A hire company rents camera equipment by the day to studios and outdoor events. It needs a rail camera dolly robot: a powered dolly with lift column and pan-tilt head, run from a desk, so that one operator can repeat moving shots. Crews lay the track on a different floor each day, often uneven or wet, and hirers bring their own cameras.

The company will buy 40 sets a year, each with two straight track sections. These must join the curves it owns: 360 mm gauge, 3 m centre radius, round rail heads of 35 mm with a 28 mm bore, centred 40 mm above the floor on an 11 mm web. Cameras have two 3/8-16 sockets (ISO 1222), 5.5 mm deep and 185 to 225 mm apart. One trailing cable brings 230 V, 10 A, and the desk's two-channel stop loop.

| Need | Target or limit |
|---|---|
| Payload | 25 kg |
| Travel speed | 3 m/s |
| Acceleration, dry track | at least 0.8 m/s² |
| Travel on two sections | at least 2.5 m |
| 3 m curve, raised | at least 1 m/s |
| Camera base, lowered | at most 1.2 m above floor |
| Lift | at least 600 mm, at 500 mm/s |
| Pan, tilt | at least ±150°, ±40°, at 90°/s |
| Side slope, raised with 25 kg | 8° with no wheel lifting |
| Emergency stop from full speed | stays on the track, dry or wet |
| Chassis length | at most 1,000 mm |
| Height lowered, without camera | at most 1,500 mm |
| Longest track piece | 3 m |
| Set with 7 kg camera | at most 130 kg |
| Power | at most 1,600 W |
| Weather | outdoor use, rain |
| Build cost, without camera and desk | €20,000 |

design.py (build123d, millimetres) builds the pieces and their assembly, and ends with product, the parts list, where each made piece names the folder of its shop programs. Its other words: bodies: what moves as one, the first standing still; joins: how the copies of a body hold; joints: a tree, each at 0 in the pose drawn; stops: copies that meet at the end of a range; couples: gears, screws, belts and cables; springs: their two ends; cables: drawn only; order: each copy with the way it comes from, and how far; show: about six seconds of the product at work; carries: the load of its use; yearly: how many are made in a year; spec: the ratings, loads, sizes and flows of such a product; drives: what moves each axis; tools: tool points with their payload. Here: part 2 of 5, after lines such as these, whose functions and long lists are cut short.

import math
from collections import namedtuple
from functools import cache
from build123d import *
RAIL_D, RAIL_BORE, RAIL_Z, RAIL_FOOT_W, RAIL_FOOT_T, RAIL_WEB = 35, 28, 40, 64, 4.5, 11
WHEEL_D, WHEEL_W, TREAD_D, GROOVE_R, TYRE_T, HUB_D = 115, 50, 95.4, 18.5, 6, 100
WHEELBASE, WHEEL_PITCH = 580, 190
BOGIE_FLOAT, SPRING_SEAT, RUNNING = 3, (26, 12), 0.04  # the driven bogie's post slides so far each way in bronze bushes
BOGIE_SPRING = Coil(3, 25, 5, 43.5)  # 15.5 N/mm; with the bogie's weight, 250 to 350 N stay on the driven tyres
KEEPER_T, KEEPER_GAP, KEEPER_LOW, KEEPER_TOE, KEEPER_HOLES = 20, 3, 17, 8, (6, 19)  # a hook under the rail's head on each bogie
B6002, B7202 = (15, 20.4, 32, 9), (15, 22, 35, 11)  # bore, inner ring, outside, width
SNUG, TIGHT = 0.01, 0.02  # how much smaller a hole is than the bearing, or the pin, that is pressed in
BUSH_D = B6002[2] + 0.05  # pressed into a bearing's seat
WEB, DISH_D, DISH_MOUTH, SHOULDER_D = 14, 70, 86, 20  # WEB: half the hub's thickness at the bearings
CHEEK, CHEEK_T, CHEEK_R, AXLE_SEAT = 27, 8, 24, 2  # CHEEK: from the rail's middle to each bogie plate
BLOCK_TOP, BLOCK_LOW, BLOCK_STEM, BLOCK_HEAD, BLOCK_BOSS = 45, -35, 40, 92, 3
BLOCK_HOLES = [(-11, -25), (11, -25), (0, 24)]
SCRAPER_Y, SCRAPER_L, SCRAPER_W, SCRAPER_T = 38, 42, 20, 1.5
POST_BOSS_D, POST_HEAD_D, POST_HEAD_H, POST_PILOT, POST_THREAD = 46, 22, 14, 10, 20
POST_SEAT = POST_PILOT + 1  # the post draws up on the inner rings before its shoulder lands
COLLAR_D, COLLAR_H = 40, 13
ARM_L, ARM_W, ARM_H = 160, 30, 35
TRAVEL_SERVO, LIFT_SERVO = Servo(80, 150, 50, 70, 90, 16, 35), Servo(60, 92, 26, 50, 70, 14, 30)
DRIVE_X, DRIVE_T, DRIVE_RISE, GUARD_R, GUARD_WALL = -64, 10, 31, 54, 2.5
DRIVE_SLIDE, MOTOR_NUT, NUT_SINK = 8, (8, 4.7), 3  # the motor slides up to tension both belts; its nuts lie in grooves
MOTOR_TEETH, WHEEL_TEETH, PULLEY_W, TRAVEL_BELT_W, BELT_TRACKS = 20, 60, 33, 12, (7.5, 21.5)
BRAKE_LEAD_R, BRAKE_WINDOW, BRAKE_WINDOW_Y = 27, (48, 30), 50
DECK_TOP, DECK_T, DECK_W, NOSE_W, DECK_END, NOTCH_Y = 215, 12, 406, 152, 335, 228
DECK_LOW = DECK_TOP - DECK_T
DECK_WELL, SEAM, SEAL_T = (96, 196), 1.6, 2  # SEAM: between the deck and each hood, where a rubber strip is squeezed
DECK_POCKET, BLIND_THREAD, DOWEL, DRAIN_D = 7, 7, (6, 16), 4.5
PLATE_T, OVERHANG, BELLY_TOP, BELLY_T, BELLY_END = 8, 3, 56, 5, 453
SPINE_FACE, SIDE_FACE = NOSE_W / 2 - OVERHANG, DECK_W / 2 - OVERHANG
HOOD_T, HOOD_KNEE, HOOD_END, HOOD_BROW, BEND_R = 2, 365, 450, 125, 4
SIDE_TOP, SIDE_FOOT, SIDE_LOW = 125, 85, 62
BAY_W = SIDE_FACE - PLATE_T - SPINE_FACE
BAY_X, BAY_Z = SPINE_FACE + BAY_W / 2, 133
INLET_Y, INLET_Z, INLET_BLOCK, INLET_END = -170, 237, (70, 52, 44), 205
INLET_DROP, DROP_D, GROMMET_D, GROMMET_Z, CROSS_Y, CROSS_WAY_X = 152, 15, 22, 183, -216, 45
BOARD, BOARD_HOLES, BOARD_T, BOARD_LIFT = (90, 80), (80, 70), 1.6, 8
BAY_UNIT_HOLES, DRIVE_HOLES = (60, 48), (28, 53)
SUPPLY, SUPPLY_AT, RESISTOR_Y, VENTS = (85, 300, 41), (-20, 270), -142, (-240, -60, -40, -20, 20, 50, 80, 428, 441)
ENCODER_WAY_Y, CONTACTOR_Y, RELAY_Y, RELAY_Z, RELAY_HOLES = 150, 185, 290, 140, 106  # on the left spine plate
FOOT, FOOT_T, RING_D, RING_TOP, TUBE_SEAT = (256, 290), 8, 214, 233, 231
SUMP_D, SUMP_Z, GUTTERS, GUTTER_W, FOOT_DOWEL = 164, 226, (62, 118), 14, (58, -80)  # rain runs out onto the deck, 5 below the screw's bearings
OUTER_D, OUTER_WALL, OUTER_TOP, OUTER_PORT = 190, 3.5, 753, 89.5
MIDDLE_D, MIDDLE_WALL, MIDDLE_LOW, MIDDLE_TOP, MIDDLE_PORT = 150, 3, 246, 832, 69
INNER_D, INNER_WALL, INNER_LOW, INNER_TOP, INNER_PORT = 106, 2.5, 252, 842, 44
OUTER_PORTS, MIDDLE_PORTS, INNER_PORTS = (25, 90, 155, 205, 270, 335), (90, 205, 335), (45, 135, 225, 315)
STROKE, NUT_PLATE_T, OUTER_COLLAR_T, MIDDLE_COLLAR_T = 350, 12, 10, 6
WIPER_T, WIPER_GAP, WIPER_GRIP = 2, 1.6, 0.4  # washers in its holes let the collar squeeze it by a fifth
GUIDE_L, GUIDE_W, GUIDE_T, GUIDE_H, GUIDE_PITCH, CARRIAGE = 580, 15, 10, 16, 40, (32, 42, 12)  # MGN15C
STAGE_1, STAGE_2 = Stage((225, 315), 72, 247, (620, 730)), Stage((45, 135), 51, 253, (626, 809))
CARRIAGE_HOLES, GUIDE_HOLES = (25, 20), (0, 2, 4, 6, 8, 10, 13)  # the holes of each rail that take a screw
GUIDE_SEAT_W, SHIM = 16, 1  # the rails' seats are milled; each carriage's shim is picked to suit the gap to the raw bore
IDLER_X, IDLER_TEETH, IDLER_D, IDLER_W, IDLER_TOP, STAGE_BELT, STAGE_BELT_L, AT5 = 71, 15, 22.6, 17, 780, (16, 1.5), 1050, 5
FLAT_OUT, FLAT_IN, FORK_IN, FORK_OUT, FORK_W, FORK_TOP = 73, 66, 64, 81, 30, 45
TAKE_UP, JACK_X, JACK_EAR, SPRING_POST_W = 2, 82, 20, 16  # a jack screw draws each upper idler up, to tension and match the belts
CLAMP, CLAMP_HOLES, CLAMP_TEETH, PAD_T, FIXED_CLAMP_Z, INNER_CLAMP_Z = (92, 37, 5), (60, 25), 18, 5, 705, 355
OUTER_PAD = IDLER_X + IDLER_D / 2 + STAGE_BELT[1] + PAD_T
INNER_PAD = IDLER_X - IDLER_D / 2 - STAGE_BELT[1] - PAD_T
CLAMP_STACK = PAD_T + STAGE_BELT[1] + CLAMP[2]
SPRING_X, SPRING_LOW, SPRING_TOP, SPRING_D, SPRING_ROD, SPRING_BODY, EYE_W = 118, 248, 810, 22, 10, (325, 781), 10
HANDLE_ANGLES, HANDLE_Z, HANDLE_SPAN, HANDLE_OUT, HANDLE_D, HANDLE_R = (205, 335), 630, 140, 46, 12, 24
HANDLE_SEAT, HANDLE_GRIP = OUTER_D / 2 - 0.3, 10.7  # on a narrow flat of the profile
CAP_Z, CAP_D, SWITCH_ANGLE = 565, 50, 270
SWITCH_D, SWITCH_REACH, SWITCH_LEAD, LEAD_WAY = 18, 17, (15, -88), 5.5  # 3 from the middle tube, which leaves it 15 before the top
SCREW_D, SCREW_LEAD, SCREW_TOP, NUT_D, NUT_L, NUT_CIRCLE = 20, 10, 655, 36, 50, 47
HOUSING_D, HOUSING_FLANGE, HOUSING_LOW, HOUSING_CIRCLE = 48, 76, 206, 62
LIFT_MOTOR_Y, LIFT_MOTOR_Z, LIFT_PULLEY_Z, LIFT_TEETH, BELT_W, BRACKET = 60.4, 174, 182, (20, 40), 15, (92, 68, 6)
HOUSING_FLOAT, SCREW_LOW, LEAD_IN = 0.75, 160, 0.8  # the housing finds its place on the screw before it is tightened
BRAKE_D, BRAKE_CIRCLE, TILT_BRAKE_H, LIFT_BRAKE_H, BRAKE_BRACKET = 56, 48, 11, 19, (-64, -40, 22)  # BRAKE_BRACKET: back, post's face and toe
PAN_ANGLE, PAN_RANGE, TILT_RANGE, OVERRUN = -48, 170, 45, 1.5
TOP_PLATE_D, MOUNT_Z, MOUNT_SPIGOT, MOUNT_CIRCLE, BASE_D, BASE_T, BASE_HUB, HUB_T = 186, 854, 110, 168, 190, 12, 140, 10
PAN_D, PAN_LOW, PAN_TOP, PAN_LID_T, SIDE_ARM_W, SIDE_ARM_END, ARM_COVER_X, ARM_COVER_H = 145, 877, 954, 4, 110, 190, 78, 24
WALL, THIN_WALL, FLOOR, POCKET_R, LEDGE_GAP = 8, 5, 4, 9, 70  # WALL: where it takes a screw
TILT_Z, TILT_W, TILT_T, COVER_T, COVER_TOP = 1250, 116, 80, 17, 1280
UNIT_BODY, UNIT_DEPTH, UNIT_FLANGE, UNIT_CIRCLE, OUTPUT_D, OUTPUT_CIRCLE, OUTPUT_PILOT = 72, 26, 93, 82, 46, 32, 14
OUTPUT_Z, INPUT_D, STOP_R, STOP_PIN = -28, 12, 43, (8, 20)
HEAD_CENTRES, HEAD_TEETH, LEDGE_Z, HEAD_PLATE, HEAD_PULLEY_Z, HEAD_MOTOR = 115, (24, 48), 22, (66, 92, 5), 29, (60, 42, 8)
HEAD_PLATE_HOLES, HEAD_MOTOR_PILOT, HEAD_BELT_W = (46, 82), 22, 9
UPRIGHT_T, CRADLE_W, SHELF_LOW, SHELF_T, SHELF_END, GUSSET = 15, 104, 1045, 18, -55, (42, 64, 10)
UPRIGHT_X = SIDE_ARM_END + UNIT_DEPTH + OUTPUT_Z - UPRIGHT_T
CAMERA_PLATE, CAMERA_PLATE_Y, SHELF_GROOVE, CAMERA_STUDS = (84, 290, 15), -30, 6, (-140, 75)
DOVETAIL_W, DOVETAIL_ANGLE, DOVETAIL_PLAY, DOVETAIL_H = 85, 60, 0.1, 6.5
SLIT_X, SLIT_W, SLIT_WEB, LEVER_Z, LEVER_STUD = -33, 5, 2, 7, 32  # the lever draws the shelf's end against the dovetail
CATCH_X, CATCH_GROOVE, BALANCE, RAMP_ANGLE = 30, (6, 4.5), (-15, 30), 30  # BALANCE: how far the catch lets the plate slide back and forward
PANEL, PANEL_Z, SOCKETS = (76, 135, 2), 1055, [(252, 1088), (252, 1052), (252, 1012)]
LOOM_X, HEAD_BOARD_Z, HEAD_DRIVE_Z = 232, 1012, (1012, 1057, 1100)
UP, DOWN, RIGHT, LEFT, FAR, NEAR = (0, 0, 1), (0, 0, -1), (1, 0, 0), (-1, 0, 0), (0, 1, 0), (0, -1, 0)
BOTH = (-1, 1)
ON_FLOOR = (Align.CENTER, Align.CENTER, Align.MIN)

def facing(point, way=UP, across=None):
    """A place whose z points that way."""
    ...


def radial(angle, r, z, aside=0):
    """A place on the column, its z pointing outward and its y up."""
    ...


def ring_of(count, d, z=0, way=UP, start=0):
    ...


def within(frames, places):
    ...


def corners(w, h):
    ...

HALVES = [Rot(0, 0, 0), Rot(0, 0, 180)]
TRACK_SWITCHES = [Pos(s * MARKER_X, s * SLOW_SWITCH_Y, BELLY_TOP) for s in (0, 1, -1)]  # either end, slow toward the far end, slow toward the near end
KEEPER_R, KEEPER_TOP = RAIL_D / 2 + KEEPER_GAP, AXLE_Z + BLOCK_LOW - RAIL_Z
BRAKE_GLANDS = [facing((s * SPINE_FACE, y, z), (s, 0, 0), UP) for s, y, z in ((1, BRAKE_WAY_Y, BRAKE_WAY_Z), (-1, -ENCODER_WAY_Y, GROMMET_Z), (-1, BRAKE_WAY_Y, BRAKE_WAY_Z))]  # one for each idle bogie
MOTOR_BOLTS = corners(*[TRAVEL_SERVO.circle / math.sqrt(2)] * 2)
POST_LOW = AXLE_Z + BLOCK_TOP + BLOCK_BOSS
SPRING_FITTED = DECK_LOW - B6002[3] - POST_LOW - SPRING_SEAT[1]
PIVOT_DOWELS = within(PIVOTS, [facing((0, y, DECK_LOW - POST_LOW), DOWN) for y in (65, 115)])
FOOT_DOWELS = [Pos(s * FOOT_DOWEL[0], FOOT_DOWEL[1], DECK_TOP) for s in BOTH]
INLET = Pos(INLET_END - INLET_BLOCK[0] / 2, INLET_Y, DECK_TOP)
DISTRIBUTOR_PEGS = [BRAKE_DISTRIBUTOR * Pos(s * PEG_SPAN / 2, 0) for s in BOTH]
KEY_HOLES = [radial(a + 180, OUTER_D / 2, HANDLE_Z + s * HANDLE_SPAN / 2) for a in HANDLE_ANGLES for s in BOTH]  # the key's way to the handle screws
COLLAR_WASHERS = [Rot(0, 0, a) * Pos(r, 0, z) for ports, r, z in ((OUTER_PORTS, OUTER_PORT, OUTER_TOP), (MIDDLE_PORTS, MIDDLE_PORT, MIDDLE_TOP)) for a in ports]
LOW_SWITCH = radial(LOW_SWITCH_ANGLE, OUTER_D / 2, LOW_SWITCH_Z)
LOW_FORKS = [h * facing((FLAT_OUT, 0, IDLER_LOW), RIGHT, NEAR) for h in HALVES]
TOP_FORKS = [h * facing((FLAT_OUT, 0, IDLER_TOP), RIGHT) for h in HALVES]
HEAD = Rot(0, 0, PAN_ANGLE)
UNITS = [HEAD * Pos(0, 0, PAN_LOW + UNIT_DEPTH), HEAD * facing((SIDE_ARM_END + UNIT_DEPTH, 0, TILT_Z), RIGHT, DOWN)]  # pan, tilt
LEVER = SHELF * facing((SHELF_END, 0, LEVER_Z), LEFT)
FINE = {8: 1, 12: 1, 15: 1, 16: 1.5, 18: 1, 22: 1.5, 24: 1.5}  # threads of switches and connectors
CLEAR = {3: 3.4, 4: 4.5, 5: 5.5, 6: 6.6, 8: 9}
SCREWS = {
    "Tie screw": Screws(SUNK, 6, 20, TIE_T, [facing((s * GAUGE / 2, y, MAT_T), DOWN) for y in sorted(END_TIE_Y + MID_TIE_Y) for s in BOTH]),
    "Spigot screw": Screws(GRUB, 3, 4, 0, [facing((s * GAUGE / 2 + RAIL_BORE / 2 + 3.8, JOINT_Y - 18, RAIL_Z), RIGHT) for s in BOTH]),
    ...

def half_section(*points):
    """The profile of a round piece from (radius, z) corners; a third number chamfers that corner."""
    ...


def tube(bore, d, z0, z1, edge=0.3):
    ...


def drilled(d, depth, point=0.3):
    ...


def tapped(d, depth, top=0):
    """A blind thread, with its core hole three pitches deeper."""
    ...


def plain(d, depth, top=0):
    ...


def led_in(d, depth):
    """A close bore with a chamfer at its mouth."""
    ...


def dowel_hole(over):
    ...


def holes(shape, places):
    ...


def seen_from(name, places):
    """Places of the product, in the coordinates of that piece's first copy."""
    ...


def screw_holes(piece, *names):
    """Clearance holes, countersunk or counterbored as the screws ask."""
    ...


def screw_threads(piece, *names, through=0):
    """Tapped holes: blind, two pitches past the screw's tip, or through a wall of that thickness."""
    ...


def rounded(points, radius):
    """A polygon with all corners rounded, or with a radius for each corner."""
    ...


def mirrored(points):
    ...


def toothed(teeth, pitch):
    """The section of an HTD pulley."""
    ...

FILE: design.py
@cache
def make_seam_seal():
    with BuildPart() as seal:
        Box(NOSE_W, DECK_T, SEAL_T, align=ON_FLOOR)
    return seal.part


def hood_line(inset):
    """The hood's outline in side view, from the deck's end down to the belly, set in by so much."""
    slope = math.atan2(DECK_TOP - HOOD_BROW, HOOD_END - HOOD_KNEE)
    return [(DECK_END, DECK_TOP - inset), (HOOD_KNEE - inset * math.tan(slope / 2), DECK_TOP - inset), (HOOD_END - inset, HOOD_BROW - inset * math.tan(math.pi / 4 - slope / 2)), (HOOD_END - inset, BELLY_TOP)]


def spine_plate(name, driven):
    with BuildPart() as plate:
        with BuildSketch():
            outline = mirrored([(DECK_END, DECK_LOW), *hood_line(HOOD_T)])
            add(rounded([(y, z - BAY_Z) for y, z in outline], (0, 0, BEND_R + 1, BEND_R + 1, 0, 0, BEND_R + 1, BEND_R + 1, 0, 0)))
            with Locations((-48, 0), (48, 0)):  # cable ways into the bays
                RectangleRounded(60, 100, 12, mode=Mode.SUBTRACT)
            if driven:  # room for the travel motor to swivel, and the inlet cable's way
                with Locations((-WHEELBASE / 2, -34)):
                    RectangleRounded(116, 172, 8, mode=Mode.SUBTRACT)
                with Locations((INLET_Y, GROMMET_Z - BAY_Z)):
                    Circle(GROMMET_D / 2, mode=Mode.SUBTRACT)
            else:  # M16 for the gland of the wheel encoder's lead
                with Locations((ENCODER_WAY_Y, GROMMET_Z - BAY_Z)):
                    Circle(8, mode=Mode.SUBTRACT)
        extrude(amount=PLATE_T)
        if driven:  # a pocket in the inner face; the other plate stays full, against the weight of the drive
            with BuildSketch():
                with Locations((235, -4)):
                    RectangleRounded(280, 100, 12)
            extrude(amount=5, mode=Mode.SUBTRACT)
        holes(plain(16, PLATE_T), seen_from(name, BRAKE_GLANDS))  # M16 for the glands of the wheel brakes' leads
        holes(plain(CLEAR[5], PLATE_T), seen_from(name, DISTRIBUTOR_PEGS))  # locate the brake distributor
        screw_holes(name, "Bulkhead screw", "Cross plate screw")
        screw_threads(name, "Deck screw", "Belly screw", "Hood screw")
        screw_threads(name, "Relay screw, thread lock", through=PLATE_T)
    return plate.part


@cache
def make_right_spine_plate():
    return spine_plate("Right spine plate", True)


@cache
def make_left_spine_plate():
    return spine_plate("Left spine plate", False)


@cache
def make_side_plate():
    with BuildPart() as plate:
        extrude(rounded(mirrored([(SIDE_FOOT, SIDE_LOW - BAY_Z), (SIDE_TOP, DECK_LOW - BAY_Z)]), (6, 0, 0, 6)), PLATE_T)
        screw_holes("Side plate", "Bulkhead screw")
        screw_threads("Side plate", "Deck screw")
    return plate.part


@cache
def make_bulkhead():
    low, top = SIDE_LOW + HOOD_T - BAY_Z, DECK_LOW - BAY_Z
    with BuildPart() as plate:
        with BuildSketch():
            add(rounded(mirrored([(BAY_W / 2, low), (BAY_W / 2, top)]), 0))
        extrude(amount=PLATE_T)
        screw_threads("Bulkhead", "Bulkhead screw", "Tray screw, thread lock")
        screw_threads("Bulkhead", "Servo drive screw", through=PLATE_T)
        holes(plain(4, PLATE_T), [Pos(x, y, PLATE_T) for x, y in corners(*BAY_UNIT_HOLES)])
        holes(plain(3, PLATE_T), [Pos(x, y, PLATE_T) for x, y in corners(*BOARD_HOLES)])
    return plate.part


@cache
def make_cross_plate():
    half = SPINE_FACE - PLATE_T
    with BuildPart() as plate:  # shuts the travel motor's open room off from the lift belt and the mains
        with BuildSketch():
            add(rounded(mirrored([(half, BELLY_TOP + 1 - BAY_Z), (half, DECK_LOW - 1 - BAY_Z)]), 0))
            with Locations(*[(s * CROSS_WAY_X, GROMMET_Z - BAY_Z) for s in BOTH]):
                Circle(GROMMET_D / 2, mode=Mode.SUBTRACT)
        extrude(amount=PLATE_T)
        screw_threads("Cross plate", "Cross plate screw")
    return plate.part


@cache
def make_belly_plate():
    with BuildPart() as plate:
        with BuildSketch():
            RectangleRounded(NOSE_W, 2 * BELLY_END, 2)
            with Locations(*[(0, y) for y in VENTS]):  # vents and drains
                SlotOverall(90, 8, mode=Mode.SUBTRACT)
        extrude(amount=BELLY_T)
        screw_holes("Belly plate", "Belly screw", "Supply screw")
        screw_threads("Belly plate", "Resistor screw, thread lock", "Earth screw", through=BELLY_T)
        holes(plain(12, BELLY_T), seen_from("Belly plate", TRACK_SWITCHES))
    return plate.part


def bent_strip(outside, inside):
    """The section of a bent sheet, from the corners of its two faces."""
    bends = len(outside) - 2
    return rounded(outside + inside[::-1], [0, *[BEND_R + HOOD_T] * bends, 0, 0, *[BEND_R] * bends, 0])


@cache
def make_hood():
    outside, inside = ([(y - DECK_END, z - DECK_TOP) for y, z in hood_line(t)] for t in (0, HOOD_T))
    with BuildPart() as hood:
        extrude(Plane.YZ * bent_strip(outside, inside), NOSE_W / 2, both=True)
        screw_holes("Hood", "Hood screw")
    return hood.part


def tray_line(inset):
    lean = math.atan2(SIDE_TOP - SIDE_FOOT, DECK_LOW - SIDE_LOW)
    corner = Vector(SIDE_FOOT - inset * math.tan(math.pi / 4 - lean / 2), inset)
    rim = Vector(SIDE_FOOT, 0) + Vector(math.sin(lean), math.cos(lean)) * 145 + Vector(-math.cos(lean), math.sin(lean)) * inset
    return [(-rim.X, rim.Y), (-corner.X, corner.Y), (corner.X, corner.Y), (rim.X, rim.Y)]


@cache
def make_bay_tray():
    with BuildPart() as tray:
        extrude(Plane.YZ * bent_strip(tray_line(0), tray_line(HOOD_T)), BAY_W / 2 - 0.5, both=True)
        screw_holes("Bay tray", "Tray screw, thread lock")
    return tray.part


@cache
def make_inlet_block():
    l, w, h = INLET_BLOCK
    with BuildPart() as block:
        with BuildSketch():
            RectangleRounded(l, w, 5)
        extrude(amount=h)
        holes(drilled(24 - FINE[24], l - 9, 0.18), [facing((l / 2, 0, INLET_Z - DECK_TOP), RIGHT)])
        holes(plain(24, 16), [facing((l / 2, 0, INLET_Z - DECK_TOP), RIGHT)])
        holes(plain(DROP_D, INLET_Z - DECK_TOP), [facing((INLET_DROP - INLET.position.X, 0, 0), DOWN)])
        screw_holes("Inlet block", "Inlet screw")
        screw_threads("Inlet block", "Earth screw")
    return block.part


# ---------------------------------------------------------------- bogies
def bearing_seats(outside, z0, z1, width, gap=5):
    """The bore of a housing with a bearing at each end, from z1 down to z0."""
    r = (outside - SNUG) / 2
    return (r, z1, 0.5), (r, z1 - width), (r - gap / 2, z1 - width), (r - gap / 2, z0 + width), (r, z0 + width), (r, z0, 0.5)


@cache
def make_pivot_arm():
    high = DECK_LOW - POST_LOW
    with BuildPart() as arm:
        with BuildSketch(Plane.XY.offset(high - ARM_H)) as plan:
            Circle(POST_BOSS_D / 2)
            Rectangle(ARM_W, ARM_L, align=(Align.CENTER, Align.MIN))
            fillet(plan.vertices().filter_by(lambda v: v.Y > 1), 9)
        extrude(amount=ARM_H)
        Cylinder(POST_BOSS_D / 2, high - ARM_H, align=ON_FLOOR)
        revolve(half_section((0, high + 1), (POST_BOSS_D / 2, high + 1), (POST_BOSS_D / 2, high), *bearing_seats(B6002[2], 0, high, B6002[3]), (POST_BOSS_D / 2, 0), (POST_BOSS_D / 2, -1), (0, -1)), Axis.Z, mode=Mode.SUBTRACT)  # seats for two 6002 bearings, or the driven bogie's bushes
        holes(dowel_hole(0.04), seen_from("Pivot arm", within(PIVOT_DOWELS, [Rot(180, 0, 0)])))
        screw_threads("Pivot arm", "Arm screw")
    return arm.part


def bogie_post(d, pilot, rise):
    r, low, top = d / 2, -pilot, DECK_TOP + 1 + rise + COLLAR_H - POST_LOW
    with BuildPart() as post:
        revolve(half_section((0, low - POST_THREAD), (6, low - POST_THREAD, 1.2), (6, low - 4), (4.7, low - 4), (4.7, low), (r, low, 0.5), (r, top), (POST_HEAD_D / 2, top), (POST_HEAD_D / 2, top + POST_HEAD_H, 1.5), (0, top + POST_HEAD_H)), Axis.Z)
        holes(drilled(10, 10, 0.18), [Pos(0, 0, top + POST_HEAD_H)])
        with BuildSketch(Plane.XY.offset(top + POST_HEAD_H)):
            RegularPolygon(5.05, 6, major_radius=False)
        extrude(amount=-7, mode=Mode.SUBTRACT)
    return post.part


@cache
def make_pivot_post():
    return bogie_post(B6002[0], POST_PILOT, 0)


@cache
def make_drive_post():
    return bogie_post(B6002[0] - RUNNING, POST_SEAT, BOGIE_FLOAT)  # tightened on its shoulder, so that it is free to slide


@cache
def make_upper_post_bush():
    return tube(B6002[0] + TIGHT, BUSH_D, 0, B6002[3])


@cache
def make_lower_post_bush():
    return tube(SPRING_SEAT[0], BUSH_D, 0, B6002[3])


@cache
def make_spring_seat():
    return tube(B6002[0], SPRING_SEAT[0] - 2 * RUNNING, 0, SPRING_SEAT[1])  # also the post's journal in the lower bush


@cache
def make_bogie_spring():
    return stepped((BOGIE_SPRING.outer, 0), (0, SPRING_FITTED), bore=BOGIE_SPRING.outer - 2 * BOGIE_SPRING.wire)


@cache
def make_pivot_collar():
    bore, neck = B6002[0] / 2 + 0.05, -DECK_T - 1
    with BuildPart() as collar:
        revolve(half_section((bore, neck, 0.3), (SHOULDER_D / 2, neck, 0.3), (SHOULDER_D / 2, 0), (COLLAR_D / 2, 0, 0.5), (COLLAR_D / 2, COLLAR_H, 3), (bore, COLLAR_H, 0.6)), Axis.Z)
        holes(drilled(3.5, 5), [radial(30 + k * 60, COLLAR_D / 2, 5) for k in range(6)])
    return collar.part


@cache
def make_bogie_block():
    tee = [(BLOCK_STEM / 2, BLOCK_LOW), (BLOCK_STEM / 2, BLOCK_TOP - 10), (BLOCK_HEAD / 2, BLOCK_TOP - 10), (BLOCK_HEAD / 2, BLOCK_TOP)]
    top = BLOCK_TOP + BLOCK_BOSS
    with BuildPart() as block:
        extrude(Plane.YZ * rounded(mirrored(tee), (4, 10, 2, 0, 0, 2, 10, 4)), CHEEK, both=True)
        with Locations((0, 0, BLOCK_TOP)):
            Cylinder(SHOULDER_D / 2, BLOCK_BOSS, align=ON_FLOOR)
        holes(tapped(12, POST_PILOT + POST_THREAD + 3), [Pos(0, 0, top)])
        holes(plain(B6002[0] + 0.03, POST_SEAT), [Pos(0, 0, top)])
        holes(tapped(6, 15), within(HALVES, [facing((CHEEK, y, z), RIGHT) for y, z in BLOCK_HOLES]))
        screw_threads("Bogie block", "Scraper screw", through=10)
        screw_threads("Bogie block", "Keeper screw")
    return block.part


@cache
def make_rail_keeper():
    low = KEEPER_LOW - RAIL_Z
    outline = [(CHEEK, KEEPER_R), (CHEEK, KEEPER_TOP), (-CHEEK, KEEPER_TOP), (-CHEEK, low), (-KEEPER_TOE, low), (-KEEPER_TOE, 0), (0, KEEPER_R)]
    with BuildPart() as keeper:
        with BuildSketch():
            add(rounded(outline, (0, 0, 0, 10, 1, 0, 0)))
            Circle(KEEPER_R, mode=Mode.SUBTRACT)
        extrude(amount=KEEPER_T / 2, both=True)
        screw_holes("Rail keeper", "Keeper screw")
    return keeper.part


@cache
def make_bogie_plate():
    with BuildPart() as plate:
        with BuildSketch():
            tip = WHEEL_PITCH / 2 + CHEEK_R
            add(rounded(mirrored([(30, BLOCK_LOW), (tip, -CHEEK_R + 2), (tip, CHEEK_R - 2), (BLOCK_HEAD / 2 + 6, BLOCK_TOP)]), (60, 22, 22, 30, 30, 22, 22, 60)))
        extrude(amount=CHEEK_T)
        screw_holes("Bogie plate", "Cheek screw", "Axle screw")
        holes(plain(B6002[0] + 0.05, AXLE_SEAT + 0.3), [facing((s * WHEEL_PITCH / 2, 0, 0), DOWN) for s in BOTH])
    return plate.part


@cache
def make_inner_bogie_plate():
    with BuildPart() as plate:  # carries the wheel brakes
        add(make_bogie_plate())
        with BuildSketch():  # windows for their leads and plugs
            with Locations(*[(s * BRAKE_WINDOW_Y, 0) for s in BOTH]):
                SlotOverall(*BRAKE_WINDOW)
        extrude(amount=CHEEK_T, mode=Mode.SUBTRACT)
        screw_holes("Inner bogie plate", "Wheel brake screw")
    return plate.part


@cache
def make_tread_scraper():
    with BuildPart() as scraper:
        with BuildSketch():
            with Locations((0, SCRAPER_L / 2 - 8)):
                RectangleRounded(SCRAPER_W, SCRAPER_L, 8)
            Circle(CLEAR[4] / 2, mode=Mode.SUBTRACT)
        extrude(amount=SCRAPER_T)
    return scraper.part


def grooved(d, radius):
    """Half the section of a solid wheel, grooved about the same centre as the tread."""
    with BuildSketch(Plane.XZ) as sketch:
        Rectangle(d / 2, WHEEL_W, align=(Align.MIN, Align.CENTER))
        with Locations((TREAD_D / 2 + GROOVE_R, 0)):
            Circle(radius, mode=Mode.SUBTRACT)
    return sketch.sketch


@cache
def make_wheel_hub():
    side, dish = WHEEL_W / 2, [(DISH_MOUTH / 2, WHEEL_W / 2), (DISH_D / 2, WEB + 3), (DISH_D / 2, WEB)]
    with BuildPart() as hub:
        revolve(grooved(HUB_D, GROOVE_R + TYRE_T), Axis.Z)
        revolve(half_section((0, side), *dish, *bearing_seats(B6002[2], -WEB, WEB, B6002[3]), *[(r, -z) for r, z in reversed(dish)], (0, -side)), Axis.Z, mode=Mode.SUBTRACT)
        holes(plain(13, 2 * WEB), ring_of(4, 54, WEB))
        screw_threads("Wheel hub", "Wheel pulley screw")
    return hub.part


@cache
def make_tyre():
    with BuildPart() as tyre:
        revolve(grooved(WHEEL_D, GROOVE_R), Axis.Z)
        fillet([e for e in tyre.edges().filter_by(GeomType.CIRCLE) if abs(e.radius - WHEEL_D / 2) < 0.01], 2.5)
        revolve(grooved(HUB_D, GROOVE_R + TYRE_T), Axis.Z, mode=Mode.SUBTRACT)
    return tyre.part


def axle(inner):
    r, collar, end = B6002[0] / 2, SHOULDER_D / 2, CHEEK + AXLE_SEAT
    with BuildPart() as part:
        revolve(half_section((0, inner - AXLE_SEAT), (r, inner - AXLE_SEAT, 0.4), (r, inner), (collar, inner), (collar, -WEB), (r, -WEB), (r, end, 0.4), (0, end)), Axis.Z)
        holes(tapped(6, 16), [Pos(0, 0, end), facing((0, 0, inner - AXLE_SEAT), DOWN)])
    return part.part


@cache
def make_axle():
    return axle(-CHEEK)


@cache
def make_drive_axle():
    return axle(DRIVE_X)


@cache
def make_axle_sleeve():
    return tube(B6002[0] + 0.1, SHOULDER_D, 0, CHEEK - WEB)


@cache
def make_wheel_spacer():
    return tube(B6002[0] + 0.1, SHOULDER_D, 0, 2 * (WEB - B6002[3]))  # between the inner rings, so that no screw clamps through the balls


@cache
def make_pivot_spacer():
    return tube(B6002[0] + 0.1, SHOULDER_D, 0, DECK_LOW - POST_LOW - 2 * B6002[3])  # likewise


@cache
def make_drive_spacer():
    return tube(CLEAR[6], 14, 0, -DRIVE_X - CHEEK)


@cache
def make_wheel_pulley():
    back, floor = DRIVE_X + 1 + WEB, -8  # from the face that lies on the hub
    boss = DISH_D / 2 - 0.03
    with BuildPart() as pulley:
        extrude(Plane.XY.offset(back) * toothed(WHEEL_TEETH, 5), PULLEY_W)
        revolve(half_section((0, back), (boss, back), (boss, 0, 0.5), (0, 0)), Axis.Z)
        revolve(half_section((0, back), (40, back), (40, -21), (31, -21), (31, floor), (17, floor), (17, 0), (0, 0)), Axis.Z, mode=Mode.SUBTRACT)
        screw_holes("Wheel pulley", "Wheel pulley screw")
    return pulley.part


@cache
def make_motor_plate():
    bolts = [(x, y + DRIVE_RISE) for x, y in MOTOR_BOLTS]
    with BuildPart() as plate:
        with BuildSketch() as plan:
            SlotCenterToCenter(WHEEL_PITCH, 2 * GUARD_R)
            with Locations((0, DRIVE_RISE)):
                RectangleRounded(TRAVEL_SERVO.flange + 24, TRAVEL_SERVO.flange + DRIVE_SLIDE + 4, 2)
            fillet(plan.vertices().filter_by(lambda v: abs(v.Y - GUARD_R) < 0.01 and abs(v.X) < 60), 5.5)
            with Locations((0, DRIVE_RISE)):
                SlotCenterToCenter(DRIVE_SLIDE, 40, rotation=90, mode=Mode.SUBTRACT)
            with Locations(*bolts):
                SlotCenterToCenter(DRIVE_SLIDE, CLEAR[5], rotation=90, mode=Mode.SUBTRACT)
        extrude(amount=DRIVE_T)
        with BuildSketch(Plane.XY.offset(DRIVE_T)):  # guides the pilot of an 80-flange servo motor
            with Locations((0, DRIVE_RISE)):
                SlotCenterToCenter(DRIVE_SLIDE, TRAVEL_SERVO.pilot + 0.2, rotation=90)
        extrude(amount=-3.3, mode=Mode.SUBTRACT)
        with BuildSketch():
            with Locations(*bolts):
                SlotCenterToCenter(DRIVE_SLIDE + 2, MOTOR_NUT[0] + 0.3, rotation=90)
        extrude(amount=NUT_SINK, mode=Mode.SUBTRACT)
        screw_holes("Motor plate", "Drive axle screw", "Drive plate screw", "Guard screw")
        holes(plain(B6002[0] + 0.05, AXLE_SEAT + 0.3), [facing((s * WHEEL_PITCH / 2, 0, 0), DOWN) for s in BOTH])
    return plate.part


@cache
def make_belt_guard():
    bosses = [at.position for at in seen_from("Belt guard", SCREWS["Guard screw"].seats)]
    with BuildPart() as guard:
        with BuildSketch():
            SlotCenterToCenter(WHEEL_PITCH, 2 * GUARD_R)
            SlotCenterToCenter(WHEEL_PITCH, 2 * (GUARD_R - GUARD_WALL), mode=Mode.SUBTRACT)
            with Locations(*[(p.X, p.Y - 1) for p in bosses]):
                RectangleRounded(12, 13, 3)
        extrude(amount=DRIVE_X + CHEEK + 1)
        with BuildSketch(Plane.XY.offset(DRIVE_X + CHEEK + 1)):  # shuts the side between the wheels
            SlotCenterToCenter(WHEEL_PITCH, 2 * GUARD_R)
            with Locations((-WHEEL_PITCH / 2, 0), (WHEEL_PITCH / 2, 0)):
                Circle(GUARD_R - 5, mode=Mode.SUBTRACT)
            with Locations(*BLOCK_HOLES[:2]):
                Circle(8, mode=Mode.SUBTRACT)
        extrude(amount=1.5)
        holes(plain(5, 9), seen_from("Belt guard", PLACES["Guard insert"]))
    return guard.part


# ---------------------------------------------------------------- column
def pad(angle, r0, r1, width):
    """A rib or slot of a tube's section, from radius r0 to r1."""
    return Rot(0, 0, angle) * Pos((r0 + r1) / 2, 0) * RectangleRounded(r1 - r0, width, 0.5, mode=Mode.PRIVATE)


def port(angle, r, size):
    return Rot(0, 0, angle) * Pos(r + 4, 0) * SlotCenterToCenter(8, size, mode=Mode.PRIVATE)


def outer_section():
    with BuildSketch() as sketch:
        Circle(OUTER_D / 2)
        Circle(OUTER_D / 2 - OUTER_WALL, mode=Mode.SUBTRACT)
        add([pad(a, STAGE_1.seat + GUIDE_H + SHIM, OUTER_D / 2, 52) for a in STAGE_1.angles])
        add([pad(a, OUTER_PAD, OUTER_D / 2, 48) for a in (0, 180)])
        add([pad(a, OUTER_PORT - (6.5 if a == SWITCH_ANGLE else 5.5), OUTER_D / 2, 2 * SWITCH_LEAD[0] + 12 if a == SWITCH_ANGLE else 13) for a in OUTER_PORTS])
        Circle(OUTER_D / 2, mode=Mode.INTERSECT)
        add([pad(a, HANDLE_SEAT, OUTER_D, 24) for a in HANDLE_ANGLES], mode=Mode.SUBTRACT)
        with Locations(SWITCH_LEAD):  # keeps the limit switch's lead out of the stage's way
            Circle(LEAD_WAY / 2, mode=Mode.SUBTRACT)
    return sketch.sketch


def middle_section():
    with BuildSketch() as sketch:
        Circle(MIDDLE_D / 2)
        Circle(MIDDLE_D / 2 - MIDDLE_WALL, mode=Mode.SUBTRACT)
        add([pad(a, STAGE_1.seat - 8, MIDDLE_D / 2, 22) for a in STAGE_1.angles])
        add([pad(a, STAGE_2.seat + GUIDE_H + SHIM, MIDDLE_D / 2, 52) for a in STAGE_2.angles])
        add([pad(a, FLAT_IN, MIDDLE_D / 2, 57) for a in (0, 180)])
        add([port(a, MIDDLE_PORT, 11) for a in MIDDLE_PORTS])
        Circle(MIDDLE_D / 2, mode=Mode.INTERSECT)
        add([pad(a, FLAT_OUT, MIDDLE_D, 60) for a in (0, 180)], mode=Mode.SUBTRACT)
    return sketch.sketch


def inner_section():
    with BuildSketch() as sketch:
        Circle(INNER_D / 2)
        Circle(INNER_D / 2 - INNER_WALL, mode=Mode.SUBTRACT)
        add([port(a, INNER_PORT, 12) for a in INNER_PORTS] + [pad(a, STAGE_2.seat - 4, INNER_D / 2, 36) for a in STAGE_2.angles])
        Circle(INNER_D / 2, mode=Mode.INTERSECT)
        add([pad(a, INNER_PAD - 6, INNER_PAD, CLAMP[1]) for a in (0, 180)])
    return sketch.sketch


def guide_seats(stage, length):
    with Locations(*[radial(a, stage.seat, length / 2) for a in stage.angles]):
        Box(GUIDE_SEAT_W, length, GUIDE_T, align=ON_FLOOR, mode=Mode.SUBTRACT)


@cache
def make_outer_tube():
    with BuildPart() as part:
        extrude(outer_section(), OUTER_TOP - TUBE_SEAT)
        screw_threads("Outer tube", "Outer tube screw", "Outer collar screw")
        screw_holes("Outer tube", "Outer carriage screw", "Fixed clamp screw", "Handle screw")
        screw_threads("Outer tube", "Lift stop screw", through=14)
        holes(plain(SWITCH_D, 14), [radial(SWITCH_ANGLE, OUTER_D / 2, CAP_Z - TUBE_SEAT)])
        holes(plain(12, 2 * OUTER_WALL), seen_from("Outer tube", [LOW_SWITCH]))
        holes(drilled(4.5, 7, 0.18), [radial(SWITCH_ANGLE, OUTER_D / 2, CAP_Z - TUBE_SEAT, SWITCH_LEAD[0])])
        holes(plain(9, 14), seen_from("Outer tube", KEY_HOLES))
    return part.part


@cache
def make_middle_tube():
    with BuildPart() as part:
        extrude(middle_section(), MIDDLE_TOP - MIDDLE_LOW)
        guide_seats(STAGE_1, MIDDLE_TOP - MIDDLE_LOW)
        with BuildSketch(*[Plane(at) for at in seen_from("Middle tube", LOW_FORKS + TOP_FORKS)]):  # windows for the idlers
            with Locations((0, 2)):
                RectangleRounded(FORK_W + 3, 34, 4.5)
        extrude(amount=-12, mode=Mode.SUBTRACT)
        screw_threads("Middle tube", "Nut plate screw", "Middle collar screw")
        screw_threads("Middle tube", "Fork screw", "Spring bracket screw", through=8)
        holes(plain(3, 9), [at * Pos(0, 0, -5.5) for at in seen_from("Middle tube", SCREWS["Guide screw"].seats[:14])])
        screw_holes("Middle tube", "Inner carriage screw")
        holes(plain(9.5, 8), [at * Pos(x, 0, FLAT_OUT - INNER_PAD - CLAMP_STACK) for at in seen_from("Middle tube", SCREWS["Inner clamp screw"].seats) for x in (0, STROKE)])  # the way to the clamp screws, lowered and raised
    return part.part


@cache
def make_inner_tube():
    with BuildPart() as part:
        extrude(inner_section(), INNER_TOP - INNER_LOW)
        guide_seats(STAGE_2, INNER_TOP - INNER_LOW)
        screw_threads("Inner tube", "Top plate screw")
        screw_threads("Inner tube", "Inner clamp screw", through=9)
        holes(tapped(3, 8), [at * Pos(0, 0, -5.5) for at in seen_from("Inner tube", SCREWS["Guide screw"].seats[14:])])
    return part.part

@cache
def make_column_foot():
    ring, seat = RING_TOP - DECK_TOP, TUBE_SEAT - DECK_TOP
    with BuildPart() as foot:
        with BuildSketch():
            RectangleRounded(*FOOT, 15)
        extrude(amount=FOOT_T)
        with BuildSketch() as plan:
            Circle(RING_D / 2)
            RectangleRounded(2 * SPRING_X - EYE_W + 4, 56, 2)
            fillet(plan.vertices().filter_by(lambda v: abs(abs(v.Y) - 28) < 0.01 and abs(v.X) < RING_D / 2), 9)
        extrude(amount=ring)
        holes(plain(OUTER_D + 0.6, ring - seat), [Pos(0, 0, ring)])
        with BuildSketch(Plane.XY.offset(SUMP_Z - DECK_TOP)):
            Circle(SUMP_D / 2)
            add([pad(a, 0, RING_D, GUTTER_W) for a in GUTTERS])
        extrude(amount=ring, mode=Mode.SUBTRACT)
        holes(plain(HOUSING_D + 2 * HOUSING_FLOAT, ring), [Pos(0, 0, ring)])
        holes(dowel_hole(0.04), seen_from("Column foot", within(FOOT_DOWELS, [Rot(180, 0, 0)])))
        holes(plain(7, ring), [Pos(*SWITCH_LEAD, ring)])  # the upper limit switch's lead
        screw_holes("Column foot", "Column screw", "Outer tube screw", "Spring foot screw")
        screw_threads("Column foot", "Housing screw", "Bracket screw", "Brake bracket screw", through=ring)
    return foot.part


@cache
def make_screw_bearing_housing():
    r, top, flange = HOUSING_D / 2 - 0.015, TUBE_SEAT - HOUSING_LOW, DECK_TOP - HOUSING_LOW
    with BuildPart() as housing:
        revolve(half_section((r, 0, 0.3), (r, 1), (HOUSING_FLANGE / 2, 1, 0.5), (HOUSING_FLANGE / 2, flange, 0.5), (r, flange), (r, top, 0.5), *bearing_seats(B7202[2], 0, top, B7202[3])), Axis.Z)
        holes(plain(CLEAR[6], flange), seen_from("Screw bearing housing", SCREWS["Housing screw"].seats))  # wide, to let it float
    return housing.part


@cache
def make_lift_motor_bracket():
    w, l, t = BRACKET
    with BuildPart() as bracket:
        with BuildSketch():
            RectangleRounded(w, l, 6)
        extrude(amount=DECK_TOP - LIFT_MOTOR_Z)
        with Locations((0, 0, t)):
            Box(w - 22, l, DECK_TOP, align=ON_FLOOR, mode=Mode.SUBTRACT)
        holes(led_in(LIFT_SERVO.pilot + 0.04, t), [facing((0, 0, 0), DOWN)])  # pilot of a 60-flange servo motor
        holes(plain(CLEAR[6], DECK_TOP - LIFT_MOTOR_Z), seen_from("Lift motor bracket", SCREWS["Bracket screw"].seats))  # wide, to tension the belt
        screw_threads("Lift motor bracket", "Lift motor screw", through=t)
    return bracket.part


@cache
def make_brake_bracket():
    (back, face, toe), floor, high = BRAKE_BRACKET, BRACKET[2], DECK_TOP - LIFT_MOTOR_Z
    with BuildPart() as bracket:
        extrude(rounded(mirrored([(BRAKE_D / 2, back), (BRAKE_D / 2, toe)]), 5), high)
        with Locations((0, face, floor)):
            Box(BRAKE_D, toe - face, high, align=(Align.CENTER, Align.MIN, Align.MIN), mode=Mode.SUBTRACT)
        holes(plain(INPUT_D + 4, floor), [Pos(0, 0, floor)])
        holes(plain(CLEAR[6], high), seen_from("Brake bracket", SCREWS["Brake bracket screw"].seats))  # wide, to centre the brake on the screw
        screw_threads("Brake bracket", "Lift brake screw", through=floor)
    return bracket.part


@cache
def make_carriage_shim():
    with BuildPart() as shim:
        with BuildSketch():
            RectangleRounded(CARRIAGE[0], CARRIAGE_HOLES[1] + 8, 2)
            with Locations(*corners(*CARRIAGE_HOLES)):
                Circle(CLEAR[3] / 2, mode=Mode.SUBTRACT)
        extrude(amount=SHIM)
    return shim.part


@cache
def make_nut_plate():
    with BuildPart() as plate:
        with BuildSketch() as plan:
            Circle(MIDDLE_D / 2 + 1.5)
            with Locations((0, 70)):
                RectangleRounded(44, 26, 2)  # meets the stop screw
            fillet(plan.vertices().filter_by(lambda v: abs(abs(v.X) - 22) < 0.01 and v.Y < 78), 7)
        extrude(amount=NUT_PLATE_T)
        holes(led_in(NUT_D + 0.04, NUT_PLATE_T), [Pos(0, 0, NUT_PLATE_T)])
        holes(plain(DRAIN_D, NUT_PLATE_T), [Rot(0, 0, a) * Pos(60, 0, NUT_PLATE_T) for a in GUTTERS])
        screw_holes("Nut plate", "Nut plate screw")
        screw_threads("Nut plate", "Ball nut screw", through=NUT_PLATE_T)
    return plate.part


def mouth_ring(name, d, bore, stage, belt_in, belt_out, thickness, *screws):
    """A collar or wiper at a tube's mouth, notched for the guides and what lies at the belts."""
    with BuildPart() as ring:
        with BuildSketch():
            Circle(d / 2)
            if "Jack screw" in screws:  # an ear over each spring bracket
                with PolarLocations(JACK_X, 2):
                    Circle(JACK_EAR / 2)
            Circle(bore / 2, mode=Mode.SUBTRACT)
            add([pad(a, 0, stage.seat + GUIDE_T + 1, GUIDE_W + 2) for a in stage.angles] + [pad(a, 0, belt_in, belt_out) for a in (0, 180)], mode=Mode.SUBTRACT)
        extrude(amount=thickness)
        if screws:
            screw_holes(name, *screws)
        else:
            holes(plain(12.4, 0, thickness), seen_from(name, COLLAR_WASHERS))
    return ring.part


@cache
def make_outer_collar():
    return mouth_ring("Outer collar", OUTER_D + 6, MIDDLE_D + 3, STAGE_1, OUTER_PAD - 3, STAGE_BELT[0] + 4, OUTER_COLLAR_T, "Outer collar screw")


@cache
def make_outer_wiper():
    return mouth_ring("Outer wiper", OUTER_D + 6, MIDDLE_D - WIPER_GRIP, STAGE_1, OUTER_PAD - 4, STAGE_BELT[0] + 2, WIPER_T)


@cache
def make_middle_collar():
    return mouth_ring("Middle collar", MIDDLE_D + 6, INNER_D + 3, STAGE_2, INNER_PAD + 1.5, CLAMP[1] + 3, MIDDLE_COLLAR_T, "Middle collar screw", "Jack screw")


@cache
def make_middle_wiper():
    return mouth_ring("Middle wiper", MIDDLE_D + 6, INNER_D - WIPER_GRIP, STAGE_2, INNER_PAD + 0.3, CLAMP[1] + 1, WIPER_T)


def fork(name, screws, width, reach):
    """Two cheeks that carry an idler in the middle tube's wall, on a block that lies on its flat."""
    with BuildPart() as part:
        with BuildSketch(Plane.XY.offset(FORK_IN - FLAT_OUT)):
            add(rounded(mirrored([(FORK_W / 2, -9), (FORK_W / 2, 13.5)]), 2.5))
        extrude(amount=FORK_OUT - FORK_IN)
        with BuildSketch():
            add(rounded(mirrored([(FORK_W / 2, 0), *[(width / 2, 19)] * bool(reach), (width / 2, FORK_TOP)]), (0, 0, 2.5, 2.5, 0, 0) if reach else (0, 2.5, 2.5, 0)))
        extrude(amount=FORK_OUT - FLAT_OUT)
        if reach:
            extrude(rounded(mirrored([(SPRING_POST_W / 2, 19), (SPRING_POST_W / 2, FORK_TOP)]), 0), reach)
            holes(tapped(8, 18), [Pos(0, SPRING_TOP - IDLER_TOP, reach)])
        with BuildSketch(Plane.XY.offset(FORK_IN - FLAT_OUT)):
            RectangleRounded(IDLER_W + 1, 2 * 17, 3.2)
        extrude(amount=FORK_OUT - FORK_IN, mode=Mode.SUBTRACT)
        holes(plain(5 - TIGHT, width), [facing((width / 2, 0, IDLER_X - FLAT_OUT), RIGHT)])  # reamed for the pin
        if reach:
            with BuildSketch():
                with Locations(*[(at.position.X, at.position.Y) for at in seen_from(name, SCREWS[screws].seats[:2])]):
                    SlotCenterToCenter(2 * TAKE_UP, CLEAR[5], rotation=90)
            extrude(amount=FORK_OUT - FLAT_OUT, mode=Mode.SUBTRACT)
            screw_threads(name, "Jack screw")
        else:
            screw_holes(name, screws)
    return part.part


@cache
def make_idler_fork():
    return fork("Idler fork", "Fork screw", FORK_W, 0)


@cache
def make_spring_bracket():
    return fork("Spring bracket", "Spring bracket screw", 40, SPRING_X - EYE_W / 2 - FLAT_OUT)


@cache
def make_spring_foot():
    with BuildPart() as foot:
        Box(16, 40, 28, align=ON_FLOOR)
        fillet(foot.edges().filter_by(Axis.X).group_by(Axis.Z)[-1], 8)
        holes(plain(8, 16), [facing((8, 0, SPRING_LOW - RING_TOP), RIGHT)])
        screw_threads("Spring foot", "Spring foot screw")
    return foot.part


@cache
def make_belt_pad():
    with BuildPart() as part:
        with BuildSketch():
            RectangleRounded(*CLAMP[:2], 2)
        extrude(amount=PAD_T)
        holes(plain(CLEAR[4], PAD_T), [Pos(x, y, PAD_T) for x, y in corners(*CLAMP_HOLES)])
        screw_holes("Belt pad", "Pad screw")
    return part.part


def belt_clamp(name, fixed):
    l, w, t = CLAMP
    with BuildPart() as clamp:
        with BuildSketch():
            RectangleRounded(l, w, 2)
        extrude(amount=t)
        with BuildSketch():
            with GridLocations(AT5, 0, CLAMP_TEETH, 1):  # grooves for the teeth of an AT5 belt
                SlotOverall(STAGE_BELT[0] + 3.5, 3.5, rotation=90)
        extrude(amount=1.2, mode=Mode.SUBTRACT)
        if fixed:
            screw_threads(name, "Fixed clamp screw", "Pad screw", through=t)
        else:
            screw_holes(name, "Inner clamp screw")
    return clamp.part


@cache
def make_fixed_belt_clamp():
    return belt_clamp("Fixed belt clamp", True)


@cache
def make_inner_belt_clamp():
    return belt_clamp("Inner belt clamp", False)


@cache
def make_handle():
    y = HANDLE_SPAN / 2
    with BuildPart() as handle:
        with BuildLine() as path:
            FilletPolyline((0, -y, 0), (0, -y, HANDLE_OUT), (0, y, HANDLE_OUT), (0, y, 0), radius=HANDLE_R)
        with BuildSketch():
            with Locations((0, -y)):
                Circle(HANDLE_D / 2)
        sweep(path=path.wire())
        holes(tapped(6, 12), [facing((0, s * y, 0), DOWN) for s in BOTH])
    return handle.part


@cache
def make_top_plate():
    t = MOUNT_Z - INNER_TOP
    with BuildPart() as plate:
        revolve(half_section((30, 0, 0.5), (TOP_PLATE_D / 2, 0, 1), (TOP_PLATE_D / 2, t, 0.5), (MOUNT_SPIGOT / 2, t, 0.5), (MOUNT_SPIGOT / 2, t - 2), (30, t - 2, 0.5)), Axis.Z)
        screw_holes("Top plate", "Top plate screw")
        screw_threads("Top plate", "Head screw", through=t)
    return plate.part


# ---------------------------------------------------------------- head
def stop_groove(middle, swing):
    """The arc in which a joint's stop pin runs."""
    with BuildSketch() as sketch:
        SlotArc(Edge.make_circle(STOP_R, start_angle=middle - swing - OVERRUN, end_angle=middle + swing + OVERRUN), STOP_PIN[0] + 1)
    return sketch.sketch


@cache
def make_pan_base():
    hub, spigot, pilot = PAN_LOW - 2 - MOUNT_Z, MOUNT_SPIGOT / 2 - 0.03, OUTPUT_PILOT / 2 - 0.02
    with BuildPart() as base:
        revolve(half_section((0, hub - HUB_T), (spigot - 5, hub - HUB_T), (spigot - 5, -1.5, 0.5), (spigot, -1.5, 0.4), (spigot, 0), (BASE_D / 2, 0, 0.5), (BASE_D / 2, BASE_T, 1.5), (BASE_HUB / 2, BASE_T), (BASE_HUB / 2, hub, 0.5), (pilot, hub), (pilot, hub + 3, 0.5), (0, hub + 3)), Axis.Z)
        extrude(Plane.XY.offset(hub) * stop_groove(90, PAN_RANGE), -5, mode=Mode.SUBTRACT)
        screw_holes("Pan base", "Head screw", "Pan output screw")
    return base.part


def keyhole(d, width, end, radius):
    """The plan of the pan housing: round on the axis, with the side arm."""
    with BuildSketch() as sketch:
        Circle(d / 2)
        Rectangle(end, width, align=(Align.MIN, Align.CENTER))
        fillet(sketch.vertices().filter_by(lambda v: 1 < v.X < d / 2), 12)
        if radius:
            fillet(sketch.vertices().group_by(Axis.X)[-1], radius)
    return sketch.sketch


def with_bosses(name, outline, *screws):
    """A pocket's outline inside a thin wall that swells round those screws."""
    spots = [Vector(at.position.X, at.position.Y) for s in screws for at in seen_from(name, SCREWS[s].seats)]
    with BuildSketch() as sketch:
        add(outline)
        with Locations(*spots):
            Circle(WALL / 2 + 0.5, mode=Mode.SUBTRACT)
        fillet(sketch.vertices().filter_by(lambda v: any((Vector(v) - spot).length < WALL / 2 + 0.51 and (Vector(v) - spot).length > WALL / 2 + 0.49 for spot in spots)), POCKET_R)
    return sketch.sketch


def reducer_seat(name, unit):
    """Bore, threads and stop pin hole of a head joint; the housing's outer face is z = 0."""
    holes(led_in(UNIT_BODY + 0.04, UNIT_DEPTH), [Pos(0, 0, UNIT_DEPTH)])
    screw_threads(name, "Reducer screw", "Head plate screw")
    holes(drilled(STOP_PIN[0] - TIGHT, STOP_PIN[1] - 4, 0.18), seen_from(name, [unit * facing((0, STOP_R, -UNIT_DEPTH), DOWN)]))


ARM_DOWELS = [HEAD * facing((SIDE_ARM_END, s * 26, PAN_TOP - 12), RIGHT) for s in BOTH]
ARM_WAY = HEAD * facing((SIDE_ARM_END, 0, PAN_LOW + 33), RIGHT)


@cache
def make_pan_housing():
    high, ledge, end = PAN_TOP - PAN_LOW, UNIT_DEPTH + LEDGE_Z, SIDE_ARM_END - 20
    with BuildPart() as housing:
        extrude(keyhole(PAN_D, SIDE_ARM_W, SIDE_ARM_END, 0), high)
        for floor, width in ((ledge, SIDE_ARM_W - 2 * THIN_WALL), (UNIT_DEPTH, LEDGE_GAP)):
            room = with_bosses("Pan housing", keyhole(PAN_D - 2 * THIN_WALL, width, end, POCKET_R), "Pan lid screw", "Arm cover screw")
            extrude(Plane.XY.offset(floor) * room, high, mode=Mode.SUBTRACT)
        with BuildSketch():  # lightens the floor from below
            SlotArc(Edge.make_circle(58, start_angle=55, end_angle=305), 15)
        extrude(amount=UNIT_DEPTH - 6, mode=Mode.SUBTRACT)
        extrude(Plane.XY.offset(FLOOR) * rounded([(54, -LEDGE_GAP / 2), (end, -LEDGE_GAP / 2), (end, LEDGE_GAP / 2), (54, LEDGE_GAP / 2)], POCKET_R), high, mode=Mode.SUBTRACT)
        reducer_seat("Pan housing", UNITS[0])
        screw_threads("Pan housing", "Side arm screw", "Pan lid screw", "Arm cover screw")
        holes(drilled(6 - TIGHT, 11), seen_from("Pan housing", ARM_DOWELS))
        holes(plain(20, 20), seen_from("Pan housing", [ARM_WAY]))
        holes(plain(DRAIN_D, FLOOR), [Pos(end - 12, 0, FLOOR)])  # drains the motor's well
    return housing.part


@cache
def make_pan_lid():
    with BuildPart() as lid:
        with BuildSketch():
            add(keyhole(PAN_D, SIDE_ARM_W, SIDE_ARM_END - 0.3, 0))  # runs on under the arm cover, so that no seam faces the sky
            with Locations((130, 0)):  # the way to the belt
                RectangleRounded(76, 90, POCKET_R, mode=Mode.SUBTRACT)
        extrude(amount=PAN_LID_T)
        screw_holes("Pan lid", "Pan lid screw", "Arm cover screw")
    return lid.part


@cache
def make_arm_cover():
    length = SIDE_ARM_END - ARM_COVER_X - 0.3
    with BuildPart() as cover:
        with BuildSketch():
            RectangleRounded(length, SIDE_ARM_W, 2)
        extrude(amount=ARM_COVER_H)
        with BuildSketch():
            RectangleRounded(length - WALL, SIDE_ARM_W - 2 * WALL, POCKET_R)
        extrude(amount=ARM_COVER_H - FLOOR, mode=Mode.SUBTRACT)
        screw_holes("Arm cover", "Arm cover screw")
    return cover.part


def tombstone(width, low, radius, top=None):
    """An outline that is round about the tilt axis, or square at the top; low and top are heights in the product."""
    with BuildSketch() as sketch:
        radii = (radius, radius if top else 0, radius if top else 0, radius)
        add(rounded(mirrored([(width / 2, low - TILT_Z), (width / 2, (top or TILT_Z) - TILT_Z)]), radii))
        if not top:
            Circle(width / 2)
    return sketch.sketch


@cache
def make_tilt_housing():
    inside, low, ledge, motor = TILT_W - 2 * THIN_WALL, PAN_LOW + WALL, UNIT_DEPTH + LEDGE_Z, TILT_Z - HEAD_CENTRES
    with BuildPart() as housing:
        extrude(tombstone(TILT_W, PAN_LOW, 4), TILT_T)
        for floor, outline in (
            (ledge, tombstone(inside, low, POCKET_R)),
            (UNIT_DEPTH, tombstone(inside, motor + 33, POCKET_R)),
            (14, tombstone(inside, low, POCKET_R, motor - 33)),
            (FLOOR, tombstone(inside, PAN_TOP + 2, POCKET_R, motor - 33)),
            (FLOOR, tombstone(LEDGE_GAP, motor - 60, POCKET_R, TILT_Z - 54)),
        ):
            extrude(Plane.XY.offset(floor) * with_bosses("Tilt housing", outline, "Tilt cover screw"), TILT_T, mode=Mode.SUBTRACT)
        reducer_seat("Tilt housing", UNITS[1])
        screw_holes("Tilt housing", "Side arm screw")
        screw_threads("Tilt housing", "Tilt cover screw", "Panel screw")
        holes(plain(6.04, 0, 14), seen_from("Tilt housing", ARM_DOWELS))
        holes(plain(20, 0, 14), seen_from("Tilt housing", [ARM_WAY]))
        holes(plain(3, FLOOR), seen_from("Tilt housing", PLACES["Board spacer"][4:]))
        holes(plain(12, PANEL[2] + WALL), seen_from("Tilt housing", PLACES["Panel socket"]))
        holes(plain(24, WALL), seen_from("Tilt housing", PLACES["Loom connector"][1:]))
        holes(plain(DRAIN_D, WALL), seen_from("Tilt housing", [HEAD * facing((LOOM_X + 22, 30, PAN_LOW), DOWN)]))  # a drain
        screw_threads("Tilt housing", "Clip screw", through=THIN_WALL)
    return housing.part


@cache
def make_tilt_cover():
    with BuildPart() as cover:
        extrude(tombstone(TILT_W, PAN_LOW, 4), 3)
        with BuildSketch():
            add(rounded(mirrored([(TILT_W / 2, PAN_LOW - TILT_Z), (TILT_W / 2, COVER_TOP - TILT_Z)]), (4, 34, 34, 4)))
        extrude(amount=COVER_T)
        room = rounded(mirrored([(TILT_W / 2 - THIN_WALL, PAN_LOW + WALL - TILT_Z), (TILT_W / 2 - THIN_WALL, COVER_TOP - THIN_WALL - TILT_Z)]), (POCKET_R, 29, 29, POCKET_R))
        extrude(with_bosses("Tilt cover", room, "Tilt cover screw"), COVER_T - FLOOR, mode=Mode.SUBTRACT)
        screw_holes("Tilt cover", "Tilt cover screw", "Head drive screw")
    return cover.part


@cache
def make_connector_panel():
    with BuildPart() as panel:
        with BuildSketch():
            RectangleRounded(*PANEL[:2], 3)
        extrude(amount=PANEL[2])
        holes(plain(12.5, PANEL[2]), seen_from("Connector panel", PLACES["Panel socket"]))
        screw_holes("Connector panel", "Panel screw", "Clip screw")
    return panel.part


@cache
def make_head_motor_plate():
    with BuildPart() as plate:
        with BuildSketch():
            RectangleRounded(*HEAD_PLATE[:2], 4)
            with Locations(*corners(*HEAD_PLATE_HOLES)):  # slots, to tension the belt
                SlotCenterToCenter(3, CLEAR[4], mode=Mode.SUBTRACT)
        extrude(amount=HEAD_PLATE[2])
        holes(led_in(HEAD_MOTOR_PILOT + 0.04, HEAD_PLATE[2]), [facing((0, 0, 0), DOWN)])
        screw_holes("Head motor plate", "Head motor screw")
    return plate.part


@cache
def make_cradle_upright():
    with BuildPart() as upright:
        extrude(tombstone(CRADLE_W, SHELF_LOW, 2), UPRIGHT_T)
        with BuildSketch(Plane.XY.offset(UPRIGHT_T)):
            Circle(OUTPUT_PILOT / 2 - 0.02)
        extrude(amount=3)
        extrude(Plane.XY.offset(UPRIGHT_T) * stop_groove(0, TILT_RANGE), -5, mode=Mode.SUBTRACT)
        extrude(Plane.XY.offset(UPRIGHT_T) * tombstone(64, SHELF_LOW + 26, POCKET_R, TILT_Z - 54), FLOOR - UPRIGHT_T, mode=Mode.SUBTRACT)  # a pocket toward the housing
        screw_holes("Cradle upright", "Tilt output screw", "Shelf screw", "Gusset screw")
    return upright.part


def flank(width, z):
    """Half the dovetail's width at a height over its foot."""
    return width / 2 - z / math.tan(math.radians(DOVETAIL_ANGLE))


@cache
def make_cradle_shelf():
    floor, width = SHELF_T - SHELF_GROOVE, DOVETAIL_W + DOVETAIL_PLAY
    with BuildPart() as shelf:
        extrude(rounded([(SHELF_END, -CRADLE_W / 2), (UPRIGHT_X, -CRADLE_W / 2), (UPRIGHT_X, CRADLE_W / 2), (SHELF_END, CRADLE_W / 2)], (6, 0, 0, 6)), SHELF_T)
        extrude(Plane.XZ * rounded(mirrored([(flank(width, 0), floor), (flank(width, SHELF_GROOVE), SHELF_T)]), 0), CRADLE_W, both=True, mode=Mode.SUBTRACT)
        with Locations((SLIT_X - SLIT_W / 2, 0, SLIT_WEB)):
            Box(SLIT_W, CRADLE_W, SHELF_T, align=ON_FLOOR, mode=Mode.SUBTRACT)
        holes(plain(CLEAR[6], SLIT_X - SHELF_END), seen_from("Cradle shelf", [LEVER]))
        holes(tapped(6, 13), [facing((SLIT_X, 0, LEVER_Z), LEFT)])
        holes(plain(8, floor), [Pos(CATCH_X, 0, floor)])
        with BuildSketch():  # a pocket underneath
            with Locations((100, 0)):
                RectangleRounded(88, 66, POCKET_R)
        extrude(amount=SHELF_T - 7, mode=Mode.SUBTRACT)
        screw_threads("Cradle shelf", "Shelf screw")
        screw_holes("Cradle shelf", "Gusset foot screw")
    return shelf.part


@cache
def make_cradle_gusset():
    w, h, t = GUSSET
    with BuildPart() as gusset:
        extrude(rounded([(0, 0), (0, h), (-6, h), (-w, 6), (-w, 0)], 0), t / 2, both=True)
        screw_threads("Cradle gusset", "Gusset screw", "Gusset foot screw")
    return gusset.part
